# One-unit brush panel for patch cords

**Who needs it and why**
- Data-centre technicians run patch cords from the front of a 19-inch rack to the rear.
- An open rack unit lets dust in and hot air back to the cold aisle. We need a panel with bristles that close round the cords.

**Must fit**
- EIA-310 / IEC 60297 rack, one unit: 482.6 mm wide, 43.65 ±0.4 mm high.
- M6 or 10-32 screws on 465.1 x 31.75 mm centres; 450 mm clear between the posts.
- Equipment sits directly above and below.

**Targets**
- Opening at least 380 mm wide without a break, and 30 mm high.
- Plugs up to 14 mm high pass by hand.
- Fitted and removed from the front with a screwdriver, while cords stay plugged in and neighbours stay put.
- With no cords, no straight see-through gap over 3 mm within the panel's outline.
- At most 25 mm deep from front to rear, bristles at rest.
- At most 0.35 kg.
- Cords tugging with 50 N, upward or rearward, on the middle of the opening's upper edge leave no permanent bend.
- A 20 N pull on the bristles frees nothing.
- Black front, with no fasteners visible except the rack screws.
- No edge within a cord's reach may cut its jacket.
- Exposed metal is bonded to the rack by the mounting itself.

**Use**
- Indoors, 5 to 40 °C, for years without attention.

**Business**
- 20,000 a year.
- Factory cost below 6 dollars.
- We are a rack-accessory maker with cutting, punching, bending, welding, machining, finishing and assembly departments. Outside suppliers offer mouldings, castings, profiles, springs, toolmaking and catalogue goods.

## Design

**Leaving the cords plugged in**

The panel has to come off while cords run through it, and that settles the layout first. A closed frame would trap them. A frame with a removable bottom bar would release them, but it costs height. If the bar is as high as the 8.1 mm top rail that I arrive at below, the opening shrinks to 43.6 − 16.2 = 27.4 mm, and the brief wants 30. So I leave the lower side open: two ears, one rail along the top, and one row of bristles hanging from it. The unit below carries the cords.

The opening is 422 mm wide and 35.5 mm high. A post in the middle would halve the rail's span, but the brief asks for an unbroken width, so the rail must carry the load alone.

The bristles end 1.5 mm above the panel's lower edge. When they swing 60 degrees, their tips rise by about 34 x (1 − cos 60°) = 17 mm, which leaves some 18 mm for a 14 mm plug. I choose 0.2 mm nylon, flame-retardant to UL 94 V-0: plain nylon would be a fire risk among live equipment, and class V-2 still allows burning drops, which would fall on the unit below. One filament 35 mm long, pushed 15 mm aside, needs 3EIδ/L³ = 3 x 2500 x 7.85e-5 x 15 / 35³ = 0.0002 N. A plug 14 mm wide meets about 600 of them, so it feels well under 1 N.

**A rail only 8 mm high**

With the ears clamped, 50 N at mid-span gives 50 x 422 / 8 = 2640 Nmm. A flat steel rail of 8.1 x 1.5 mm has a section modulus of 3.0 mm³ against a rearward tug, which means nearly 870 MPa. It would fold. I therefore bend a flange to the rear along the rail's top edge. At the bottom edge it would lie in the cords' way and push the brush down into the opening.

Rail and flange together have about 112 mm³ against a rearward tug, or 24 MPa, and 25 mm³ against an upward one, or 105 MPa, both before skew bending. The minimum yield of DC01 steel is 140 MPa. The upward case is the tight one, and it relies on all four rack screws being tight: with ends free to turn, the moment doubles. A moulded frame is out, because the same section in ABS would bend about ninety times as far.

The flange is 448 mm long, to pass the 450 mm between the posts. Its ends are lanced from the ears. A relief notch there would be kinder to the bend, but it would show on the face.

**Holding a brush that varies**

Strip brush is a catalogue product: filaments folded round a 1 mm wire and pinched in a galvanised steel channel. The fold fills the channel's 1.7 mm mouth, and round the wire, where the channel is wider inside, it is about 2.5 mm wide. A pull wedges it tighter. The channel is 3.8 mm wide and 4.1 mm high, but it scatters by ±0.25 and ±0.38 mm.

I could fold the flange on round the channel. But the nylon can't go through the powder oven, so that fold would have to be closed after coating, with the risk of cracking the film. I prefer a separate holder, an aluminium extrusion with a pocket for the channel and a flat foot that lies under the flange. As extruded, the pocket is 4.28 mm wide and 4.5 mm high above its lips, so the brush slides in from one end. Rolls then lean both walls in by 10 degrees, to match the channel's legs, and take up the scatter. The anodising may craze at this bend, but it is hidden behind the rail and bare aluminium doesn't rust.

Each wall ends in a round lip, 0.4 mm below the channel's leg. The closed lips are 1.7 mm apart, so a 3.8 mm channel can't drop out. The bristles bend over these lips and not over a cut edge.

Limp filaments bring a sideways pull to the lips and not to the tips. If only 10 mm of the 1 mm wall takes 20 N at a lever of 5.5 mm, the stress is 110 / 1.67 = 66 MPa, against a yield of about 170 for 6063-T6.

The brush is 432 ±1.5 mm long. A dimple in the holder's back beyond each end stops it; the two are 434.6 mm apart. The shortest brush, pushed to one end, still overlaps the far ear by 2.2 mm.

Mass settles aluminium over steel. The holder is about 14.5 cm³, so steel would add 75 g. I allow 0.29 kg for the panel with scatter in sheet, coating and brush filling, and steel would take that to 0.365 kg.

**Stacking up the depth**

The holder stands 0.4 mm behind the rail, for powder and hole scatter, which puts the brush's centre 5 mm behind the face. The pocket's rear wall reaches 8.05 mm. A riveting punch of 8.5 mm diameter must pass it, so the rivets go at 12.5 mm. Two rivet diameters to the edge bring the flange to 18.5 mm. A second row of bristles would seal better, but another pocket, 6.3 mm wide as extruded, makes 24.8 mm before there is any room for a closing roll, so one row it is.

Height works the same way. The sheet is 1.5 mm and the holder 6.5 mm, so a rail of 8.1 mm hides the holder with 0.1 mm to spare.

Four semi-tubular rivets, 3 x 5 mm, join foot and flange on a pitch of 130 mm. They go in from above, so the face stays clean. With a unit directly overhead nothing may stand proud, so the heads are countersunk flush. Flange and foot are 1.5 mm each, which leaves 2 mm of rivet to roll over. The rolled ends sit 4.4 mm above the opening's edge, and the foot has a round nose for cords that rise behind the panel.

**Processes at 20,000 a year**

Laser and press brake would make the frame without tooling. I estimate 2.04 dollars a piece that way, against 1.56 from a progressive die. The cost aim and the volume choose the die. It asks for an inside bend radius of 1.2 mm, small radii in the cut-out's corners, and sound webs: the slots leave 2.4 mm to the ears' edges, 1.6 times the sheet. The burr faces the rear, the edges are brushed, and the frame is powder coated black. A land behind each slot is masked, so that the screws press bare steel onto the post. The rivets' countersinks are masked too, so that the heads sit on bare steel.

The holder's pocket is too narrow for a press-brake punch, and an extrusion die gives lips, walls and foot in one go. The profile is sawn to 442 mm, anodised black and only then drilled in a jig, from below. The drill's shoulder faces a ring 6 mm across bare round each hole, so that the rivets' rolled ends press on bare aluminium.

**Order of assembly**

Frame and holder are finished first, without the brush. The brush slides into the open holder and is centred, the walls are rolled shut and the dimples punched. The holder then goes under the flange, and the rivets are put in from above and rolled over from below. Last, the bristles are combed and the panel is tried on a rack gauge.

**Check against the brief**

- Rack fit: met. 482.6 mm wide and about 43.76 mm high over the powder; slots of 10 x 7 mm on the given centres; 448 mm behind the ears.
- Opening: met, 422 x 35.5 mm, unbroken.
- 14 mm plug: met by geometry, about 18 mm under the swung bristles. The feel is to be tested.
- Removal with cords in place: met for cords that run level or down in front. Four screws, then straight forward out of the rack and up off the cords, which need a little slack. Cords that rise in front to the unit above loop round the rail, so the panel must then be threaded out sideways through their slack; that is to be tested. This case stays open until I have worked out the slack it takes and asked the buyer whether cords will run that way.
- See-through gap: met only nominally, 1.5 mm at the bottom against 3 mm. The brush's height has no tolerance yet; it must be set so that trim and mounting scatter together open the gap by no more than 1.5 mm. It isn't airtight: the bristles hang up to 2.7 mm behind the ears, and air can turn round the ends.
- Depth: met, 18.5 mm plus powder.
- Mass: met, about 0.24 kg, at most 0.29.
- 50 N tug: still open. Skew bending of the angle section lifts the calculated 105 MPa to about 128, and the stress peak at the cut-out's 0.75 mm corners comes on top, so local yielding past 140 MPa is likely. Those corners need a larger radius, or the rail a thicker sheet, to be worked out before release. The 24 MPa of the rearward tug rises to about 34 in the same way, and that assumes rigid ears; beyond the flange's ends they are flat and give, so the rail may see up to twice as much, and the ears bend too; their stress is still to be calculated.
- 20 N on the bristles: the lips hold the channel; the grip on single filaments is to be tested.
- Clean black front: met. The rail hides the holder by only 0.1 mm, so with scatter, or from below, a black lip may show, but no fastener shows from the front.
- Cord-safe edges: to be tested on brushed and coated samples.
- Bonding: to be tested, from the holder to the post. Powder and anodising would part the holder from the frame, so the rivets join them on bare metal: each rolled end, 4.5 mm wide over a 3.2 mm hole, covers π/4 x (4.5² − 3.2²) = 7.9 mm² of bare foot. That adds work to both parts, and the resistance across rivets and lands is to be measured. The brush's channel has no sure contact with the holder, but it isn't exposed: the lips cover its legs, and its ends stay at least (442 − 434.6) / 2 = 3.7 mm inside a pocket at most 4.3 mm wide, where no finger reaches.
- Indoor service: zinc, powder, anodising and nylon suit it; wear over years, and rust on the bare steel lands and countersinks, are to be tested. The flame-retardant filaments may cost more than plain nylon, and their stiffness is to be checked.
- Cost: not costed as a whole. The die, the extrusion and the catalogue brush serve it. Of the 6 dollars, the frame's estimated 1.56 leaves 4.44 for all the rest, which must be priced first.

Two other trade-offs remain. The lanced flange ends may start a tear in bending, so I'll watch them in the first pressings; if they tear, the relief notch must go in, visible or not. And a worn panel is replaced whole, unless someone drills out four rivets at a bench.

design.py (build123d, millimetres) builds the pieces and their assembly, and ends with product, the parts list, where each made piece names the folder of its shop programs. Its other words: bodies: what moves as one, the first standing still; joins: how the copies of a body hold; joints: a tree, each at 0 in the pose drawn; flexible: thin and springy; order: each copy with the way it comes from, and how far; show: about six seconds of the product at work; stands: false if it is held, hung or bolted down; mounted: what a wall, door or bench holds; set: formed after fitting; flexes: a piece that bends as the hinge; part_of: the larger machine; yearly: how many are made in a year; spec: the ratings, loads, sizes and flows of such a product; tools: tool points with their payload.

FILE: design.py
"""1U brush cable panel, open at the bottom. The face is at y = 0, the rack behind it at +y."""
from math import radians, tan
from random import Random

from build123d import *


# Frame: its ears and slots mate with the posts of an EIA-310 / IEC 60297 rack.
# Behind each slot a land stays bare of powder and earths the panel to the post
PANEL_W, PANEL_H = 482.6, 43.6  # over the powder it stays within the standard's 43.65 +-0.4
SLOT_PITCH_X, SLOT_PITCH_Z = 465.1, 31.75
SLOT_L, SLOT_W = 10, 7  # for M6 or 10-32 rack screws
WINDOW_W, WINDOW_H = 422, 35.5
EAR_R, WINDOW_R = 2.5, 0.75
FLANGE_L = 448  # passes the 450 between the posts; its ends are lanced from the ears, a cut drawn without width
DEPTH, FLANGE_R = 18.5, 2
SHEET, BEND_R = 1.5, 1.2
BEND_Z = PANEL_H - SHEET - BEND_R  # where the bend leaves the face
SEAT_Z = PANEL_H - SHEET  # underside of the flange

# Countersunk semi-tubular rivets, DIN 6792: flush on top, rolled over underneath.
# They earth the holder to the frame: the countersinks stay bare of powder, and the foot is faced bare round its holes
RIVET_D, RIVET_L, RIVET_HEAD, RIVET_CONE, RIVET_BORE = 3, 5, 6, 120, 2
ROLL_D, ROLL_H, ROLL_R = 4.5, 0.7, 0.6  # the end as set
RIVET_COUNT, RIVET_PITCH, RIVET_Y = 4, 130, 12.5
RIVET_XS = [(i - (RIVET_COUNT - 1) / 2) * RIVET_PITCH for i in range(RIVET_COUNT)]
FLANGE_HOLE, FOOT_HOLE = 3.3, 3.2  # the flange's has room for the powder

# Strip brush: nylon folded round a wire, in a steel channel whose legs lean inward
BRUSH_L, BRUSH_Y = 432, 5  # runs on behind the ears
TIP_GAP = 1.5
CHANNEL_W, CHANNEL_H, CHANNEL_T, CHANNEL_R, LEAN = 3.8, 4.1, 0.56, 1.25, 10
WIRE_D, WIRE_DROP = 1, 1.8
ROOT_W, ROOT_H, BAND_H = 1.6, 5.7, 0.4  # the packed filaments below the channel's mouth
TUFT_D, TUFT_PITCH, ROW_PITCH, FAN = 0.7, 1.2, 0.4, 2
BUNCH_W, BUNCH_PITCH = 36, 120  # cords bend the bristles aside anywhere
SWING = 60  # to front and rear, until they lie on the holder's round lips
BUNCH_XS = (-BUNCH_PITCH, 0, BUNCH_PITCH)
SETBACK = tan(radians(45 + LEAN / 2))  # from a shoulder's tangent to its sharp corner, per mm of radius
CHANNEL_CORNER = CHANNEL_W / 2 + CHANNEL_R * (SETBACK - 1)

# Holder: an extruded pocket with a foot. The brush slides in; then both walls are rolled shut on the channel's legs.
HOLDER_L = 442
WALL, WALL_H, FOOT_T = 1, 5, 1.5  # WALL_H: from the roof to the middle of the lips
LIP_W = 0.4  # reaches under the edge of each leg
OUTER_R, INNER_R = 1.2, 0.4
DIMPLE_D, DIMPLE_H, DIMPLE_PITCH = 2.4, 0.6, 437  # end stops, with room for the scatter of the brush's cut length
BRUSH_Z = SEAT_Z - WALL  # the channel's back
BRUSH_H = BRUSH_Z - TIP_GAP
GRIP = SHEET + FOOT_T  # what the rivets hold together


def make_frame():
    with BuildPart() as frame:
        # face: two slotted ears and the rail
        with BuildSketch(Plane.XZ) as face:
            Rectangle(PANEL_W, PANEL_H, align=(Align.CENTER, Align.MIN))
            Rectangle(WINDOW_W, WINDOW_H, align=(Align.CENTER, Align.MIN), mode=Mode.SUBTRACT)
            bottom, _, top = face.vertices().group_by(Axis.Y)
            fillet(bottom + top, EAR_R)
            fillet(face.vertices().filter_by_position(Axis.Y, WINDOW_H - 1, WINDOW_H + 1), WINDOW_R)
            with Locations((0, PANEL_H / 2)), GridLocations(SLOT_PITCH_X, SLOT_PITCH_Z, 2, 2):
                SlotOverall(SLOT_L, SLOT_W, mode=Mode.SUBTRACT)
            with Locations((0, BEND_Z)):
                Rectangle(FLANGE_L, PANEL_H, align=(Align.CENTER, Align.MIN), mode=Mode.SUBTRACT)
        extrude(amount=-SHEET)
        # bend along the top of the rail
        with BuildSketch(Plane.XY.offset(BEND_Z)):
            Rectangle(FLANGE_L, SHEET, align=(Align.CENTER, Align.MIN))
        revolve(axis=Axis((0, SHEET + BEND_R, BEND_Z), (-1, 0, 0)), revolution_arc=90)
        # flange with the rivet holes
        with BuildSketch(Plane.XY.offset(SEAT_Z)) as flange:
            with Locations((0, SHEET + BEND_R)):
                Rectangle(FLANGE_L, DEPTH - SHEET - BEND_R, align=(Align.CENTER, Align.MIN))
            fillet(flange.vertices().group_by(Axis.Y)[-1], FLANGE_R)
        extrude(amount=SHEET)
        with Locations([(x, RIVET_Y, PANEL_H) for x in RIVET_XS]):
            CounterSinkHole(FLANGE_HOLE / 2, RIVET_HEAD / 2, SHEET, RIVET_CONE)
    return frame.part


def holder_section(lean):
    """Its walls lean in by so many degrees: 0 as extruded. The origin is the middle of the pocket's roof."""
    slope = tan(radians(lean))
    top, tip = CHANNEL_CORNER + WALL * (1 + slope), CHANNEL_CORNER - WALL_H * slope
    with BuildSketch() as section:
        # back and walls
        Polygon((-tip - WALL, -WALL_H), (tip + WALL, -WALL_H), (top, WALL), (-top, WALL), align=None)
        fillet(section.vertices().group_by(Axis.Y)[-1].sort_by(Axis.X)[0], OUTER_R)
        # foot, with a round nose for cords that rise behind the panel
        with Locations((0, WALL)):
            Rectangle(DEPTH - BRUSH_Y - FOOT_T / 2, FOOT_T, align=(Align.MIN, Align.MAX))
        with Locations((DEPTH - BRUSH_Y - FOOT_T / 2, WALL - FOOT_T / 2)):
            Circle(FOOT_T / 2)
        fillet(section.vertices().sort_by_distance((top, WALL - FOOT_T, 0))[0], INNER_R)
        # pocket
        Polygon((-tip, -WALL_H), (tip, -WALL_H), (CHANNEL_CORNER, 0), (-CHANNEL_CORNER, 0), align=None, mode=Mode.SUBTRACT)
        fillet(section.vertices().filter_by_position(Axis.Y, -0.1, 0.1), INNER_R)
        # lips
        with Locations((0, -WALL_H)), GridLocations(2 * tip + WALL - LIP_W, 0, 2, 1):
            SlotOverall(WALL + LIP_W, WALL)
    return section.sketch


def make_holder(closed=True):
    with BuildPart() as holder:
        with BuildSketch(Plane.YZ):
            add(holder_section(LEAN if closed else 0))
        extrude(amount=HOLDER_L / 2, both=True)
        with Locations([(x, RIVET_Y - BRUSH_Y) for x in RIVET_XS]):
            Hole(FOOT_HOLE / 2)
        if closed:
            # a dimple is punched into the back beyond each end of the brush
            for z, mode in ((0, Mode.ADD), (WALL, Mode.SUBTRACT)):
                with Locations((0, 0, z - DIMPLE_H / 2)), GridLocations(DIMPLE_PITCH, 0, 2, 1):
                    Cone(DIMPLE_D / 2 - DIMPLE_H, DIMPLE_D / 2, DIMPLE_H, mode=mode)
    return holder.part


def channel_section(inset):
    """The channel's outline, so far inside its skin; the origin is the middle of its back."""
    corner, height = CHANNEL_CORNER - inset * SETBACK, CHANNEL_H - inset
    mouth = corner - height * tan(radians(LEAN))
    with BuildSketch() as section:
        Polygon((-mouth, -CHANNEL_H), (mouth, -CHANNEL_H), (corner, -inset), (-corner, -inset), align=None)
        fillet(section.vertices().group_by(Axis.Y)[-1], CHANNEL_R - inset)
    return section.sketch


def make_brush_channel():
    with BuildPart() as channel:
        with BuildSketch(Plane.YZ):
            add(channel_section(0))
            add(channel_section(CHANNEL_T), mode=Mode.SUBTRACT)
        extrude(amount=BRUSH_L / 2, both=True)
    return channel.part


def make_brush_wire():
    with BuildPart() as wire:
        with Locations((0, 0, -WIRE_DROP)):
            Cylinder(WIRE_D / 2, BRUSH_L, rotation=(0, 90, 0))
    return wire.part


def curtain(start, end):
    """Free ends of the filaments from x = start to end: three staggered rows; the outer two fan out."""
    scatter, root = Random(0), ROOT_H + BAND_H / 2
    places = [Pos(start + (i + 0.25 + abs(row) / 2) * TUFT_PITCH, row * ROW_PITCH, -root)
              * Rot(X=row * FAN * scatter.random() ** 2)
              for i in range(round((end - start) / TUFT_PITCH)) for row in (-1, 0, 1)]
    with BuildPart() as tufts:
        with Locations((start, 0, -ROOT_H)):
            Box(end - start, ROOT_W, BAND_H, align=(Align.MIN, Align.CENTER, Align.MAX))
        with Locations(places):
            Cylinder(TUFT_D / 2, BRUSH_H - root, align=(Align.CENTER, Align.CENTER, Align.MAX))
    return tufts.part


def make_bristles():
    ends = [-BRUSH_L / 2, *[x + side * BUNCH_W / 2 for x in BUNCH_XS for side in (-1, 1)], BRUSH_L / 2]
    lengths = [curtain(start, end) for start, end in zip(ends[::2], ends[1::2])]
    with BuildPart() as bristles:
        # the fold, wrapped round the wire and pinched in the channel; its filaments are drawn as one mass
        with BuildSketch(Plane.YZ):
            add(channel_section(CHANNEL_T))
            with Locations((0, -WIRE_DROP)):
                Rectangle(ROOT_W, ROOT_H - WIRE_DROP, align=(Align.CENTER, Align.MAX))
                Circle(WIRE_D / 2, mode=Mode.SUBTRACT)
        extrude(amount=BRUSH_L / 2, both=True)
        add(lengths)
    return bristles.part


def make_bristle_bunch():
    return curtain(-BUNCH_W / 2, BUNCH_W / 2)


def make_rivet():
    """As set; the origin is the middle of the head's top."""
    sink = (RIVET_HEAD - RIVET_D) / 2 / tan(radians(RIVET_CONE / 2))
    down = (Align.CENTER, Align.CENTER, Align.MAX)
    with BuildPart() as rivet:
        Cone(RIVET_D / 2, RIVET_HEAD / 2, sink, align=down)
        Cylinder(RIVET_D / 2, GRIP, align=down)
        with Locations((0, 0, -GRIP)):
            Cylinder(ROLL_D / 2, ROLL_H, align=down)
        with Locations((0, 0, -GRIP + ROLL_H)):
            Cylinder(RIVET_BORE / 2, 2 * ROLL_H, align=down, mode=Mode.SUBTRACT)
        fillet(rivet.edges().group_by(Axis.Z)[0], ROLL_R)
    return rivet.part


if __name__ == "__main__":
    bunch, rivet = make_bristle_bunch(), make_rivet()
    brush = Location((0, BRUSH_Y, BRUSH_Z))
    assembly = Compound(children=[
        Location((0, 0, 0)) * make_frame(),  # Frame-1
        brush * make_holder(),  # Holder-1
        brush * make_brush_channel(),  # Brush channel-1
        brush * make_brush_wire(),  # Brush wire-1
        brush * make_bristles(),  # Bristles-1
        *[brush * Location((x, 0, 0)) * bunch for x in BUNCH_XS],  # Bristle bunch
        *[Location((x, RIVET_Y, PANEL_H)) * rivet for x in RIVET_XS],  # Rivet
    ])

STRIP_BRUSH = (f"strip brush, black nylon 0.2, flame-retardant to UL 94 V-0, in a galvanised channel {CHANNEL_W} x {CHANNEL_H} with legs closed {LEAN} degrees, "
               f"{BRUSH_H:.1f} high, {BRUSH_L} +-1.5 long")
RIVETS = [f"Rivet-{i + 1}" for i in range(RIVET_COUNT)]
BUNCHES = {f"{place} bunch": f"Bristle bunch-{i + 1}" for i, place in enumerate(("left", "middle", "right"))}

product = {
    "name": "1U brush cable panel",
    "yearly": 20000,
    "pieces": {
        "Frame": {"folder": "frame", "material": "steel DC01", "finish": "black paint"},  # black powder
        "Holder": {"folder": "holder", "material": "aluminium 6063-T6", "finish": "black anodised aluminium", "set": True},
        "Brush channel": {"bought": STRIP_BRUSH, "material": "galvanised steel DX51D", "finish": "zinc steel"},
        "Brush wire": {"bought": STRIP_BRUSH, "material": "mild steel S235", "finish": "zinc steel"},
        "Bristles": {"bought": STRIP_BRUSH, "material": "PA6", "finish": "black plastic", "flexible": True},
        "Bristle bunch": {"bought": STRIP_BRUSH, "material": "PA6", "finish": "black plastic", "flexible": True},
        "Rivet": {"bought": f"semi-tubular rivet {RIVET_D} x {RIVET_L}, countersunk, DIN 6792, steel, black zinc",
                  "material": "cold-heading steel C10C", "finish": "blackened steel", "set": True},
    },
    "bodies": {"frame": ["Frame-1"], **{name: [copy] for name, copy in BUNCHES.items()}},
    "joins": [
        ["Holder-1", "Brush channel-1", "crimp"],
        *[[rivet, "Holder-1", "stake"] for rivet in RIVETS],
        ["Brush wire-1", "Bristles-1", "crimp"],  # it is the channel that is crimped over both
    ],
    # The filaments bend in a curve along their length and spring back
    "joints": [{"name": name, "type": "hinge", "on": "frame", "moves": name, "flexes": copy, "range": [-SWING, SWING],
                "at": [x, BRUSH_Y, BRUSH_Z - ROOT_H], "axis": [1, 0, 0]} for x, (name, copy) in zip(BUNCH_XS, BUNCHES.items())],
    "order": [
        {"put": ["Frame-1"]},
        {"group": "held brush", "steps": [
            {"put": ["Brush channel-1", "Brush wire-1", "Bristles-1", *BUNCHES.values()]},
            {"put": ["Holder-1"], "from": [1, 0, 0], "travel": HOLDER_L}]},  # slid on open, then rolled shut
        {"put": ["@held brush"], "from": [0, 1, 0], "travel": 20},
        {"put": RIVETS, "from": [0, 0, 1], "travel": 10},
    ],
    "show": [{"move": {name: angle}, "seconds": 1}
             for name, swing in zip(BUNCHES, (SWING, -SWING, SWING)) for angle in (swing, 0)],
    "stands": False,
    "mounted": ["Frame-1"],
    "part_of": "19-inch rack",
    "spec": {
        "size": [PANEL_W, DEPTH, PANEL_H],
        "grams": 290,  # at most
        "mates": [["Frame-1", "rack 19 1U"]],
        "swap": {"pull": [0, -1, 0], "grip": "Frame-1", "tools": True},  # the four rack screws belong to the rack
        "loads": [{"on": "Frame-1", "newtons": 50, "way": [0, 1, 0], "at": [0, 0, WINDOW_H + 2]},
                  {"on": "Frame-1", "newtons": 50, "way": [0, 0, 1], "at": [0, SHEET / 2, WINDOW_H]}],
    },
}
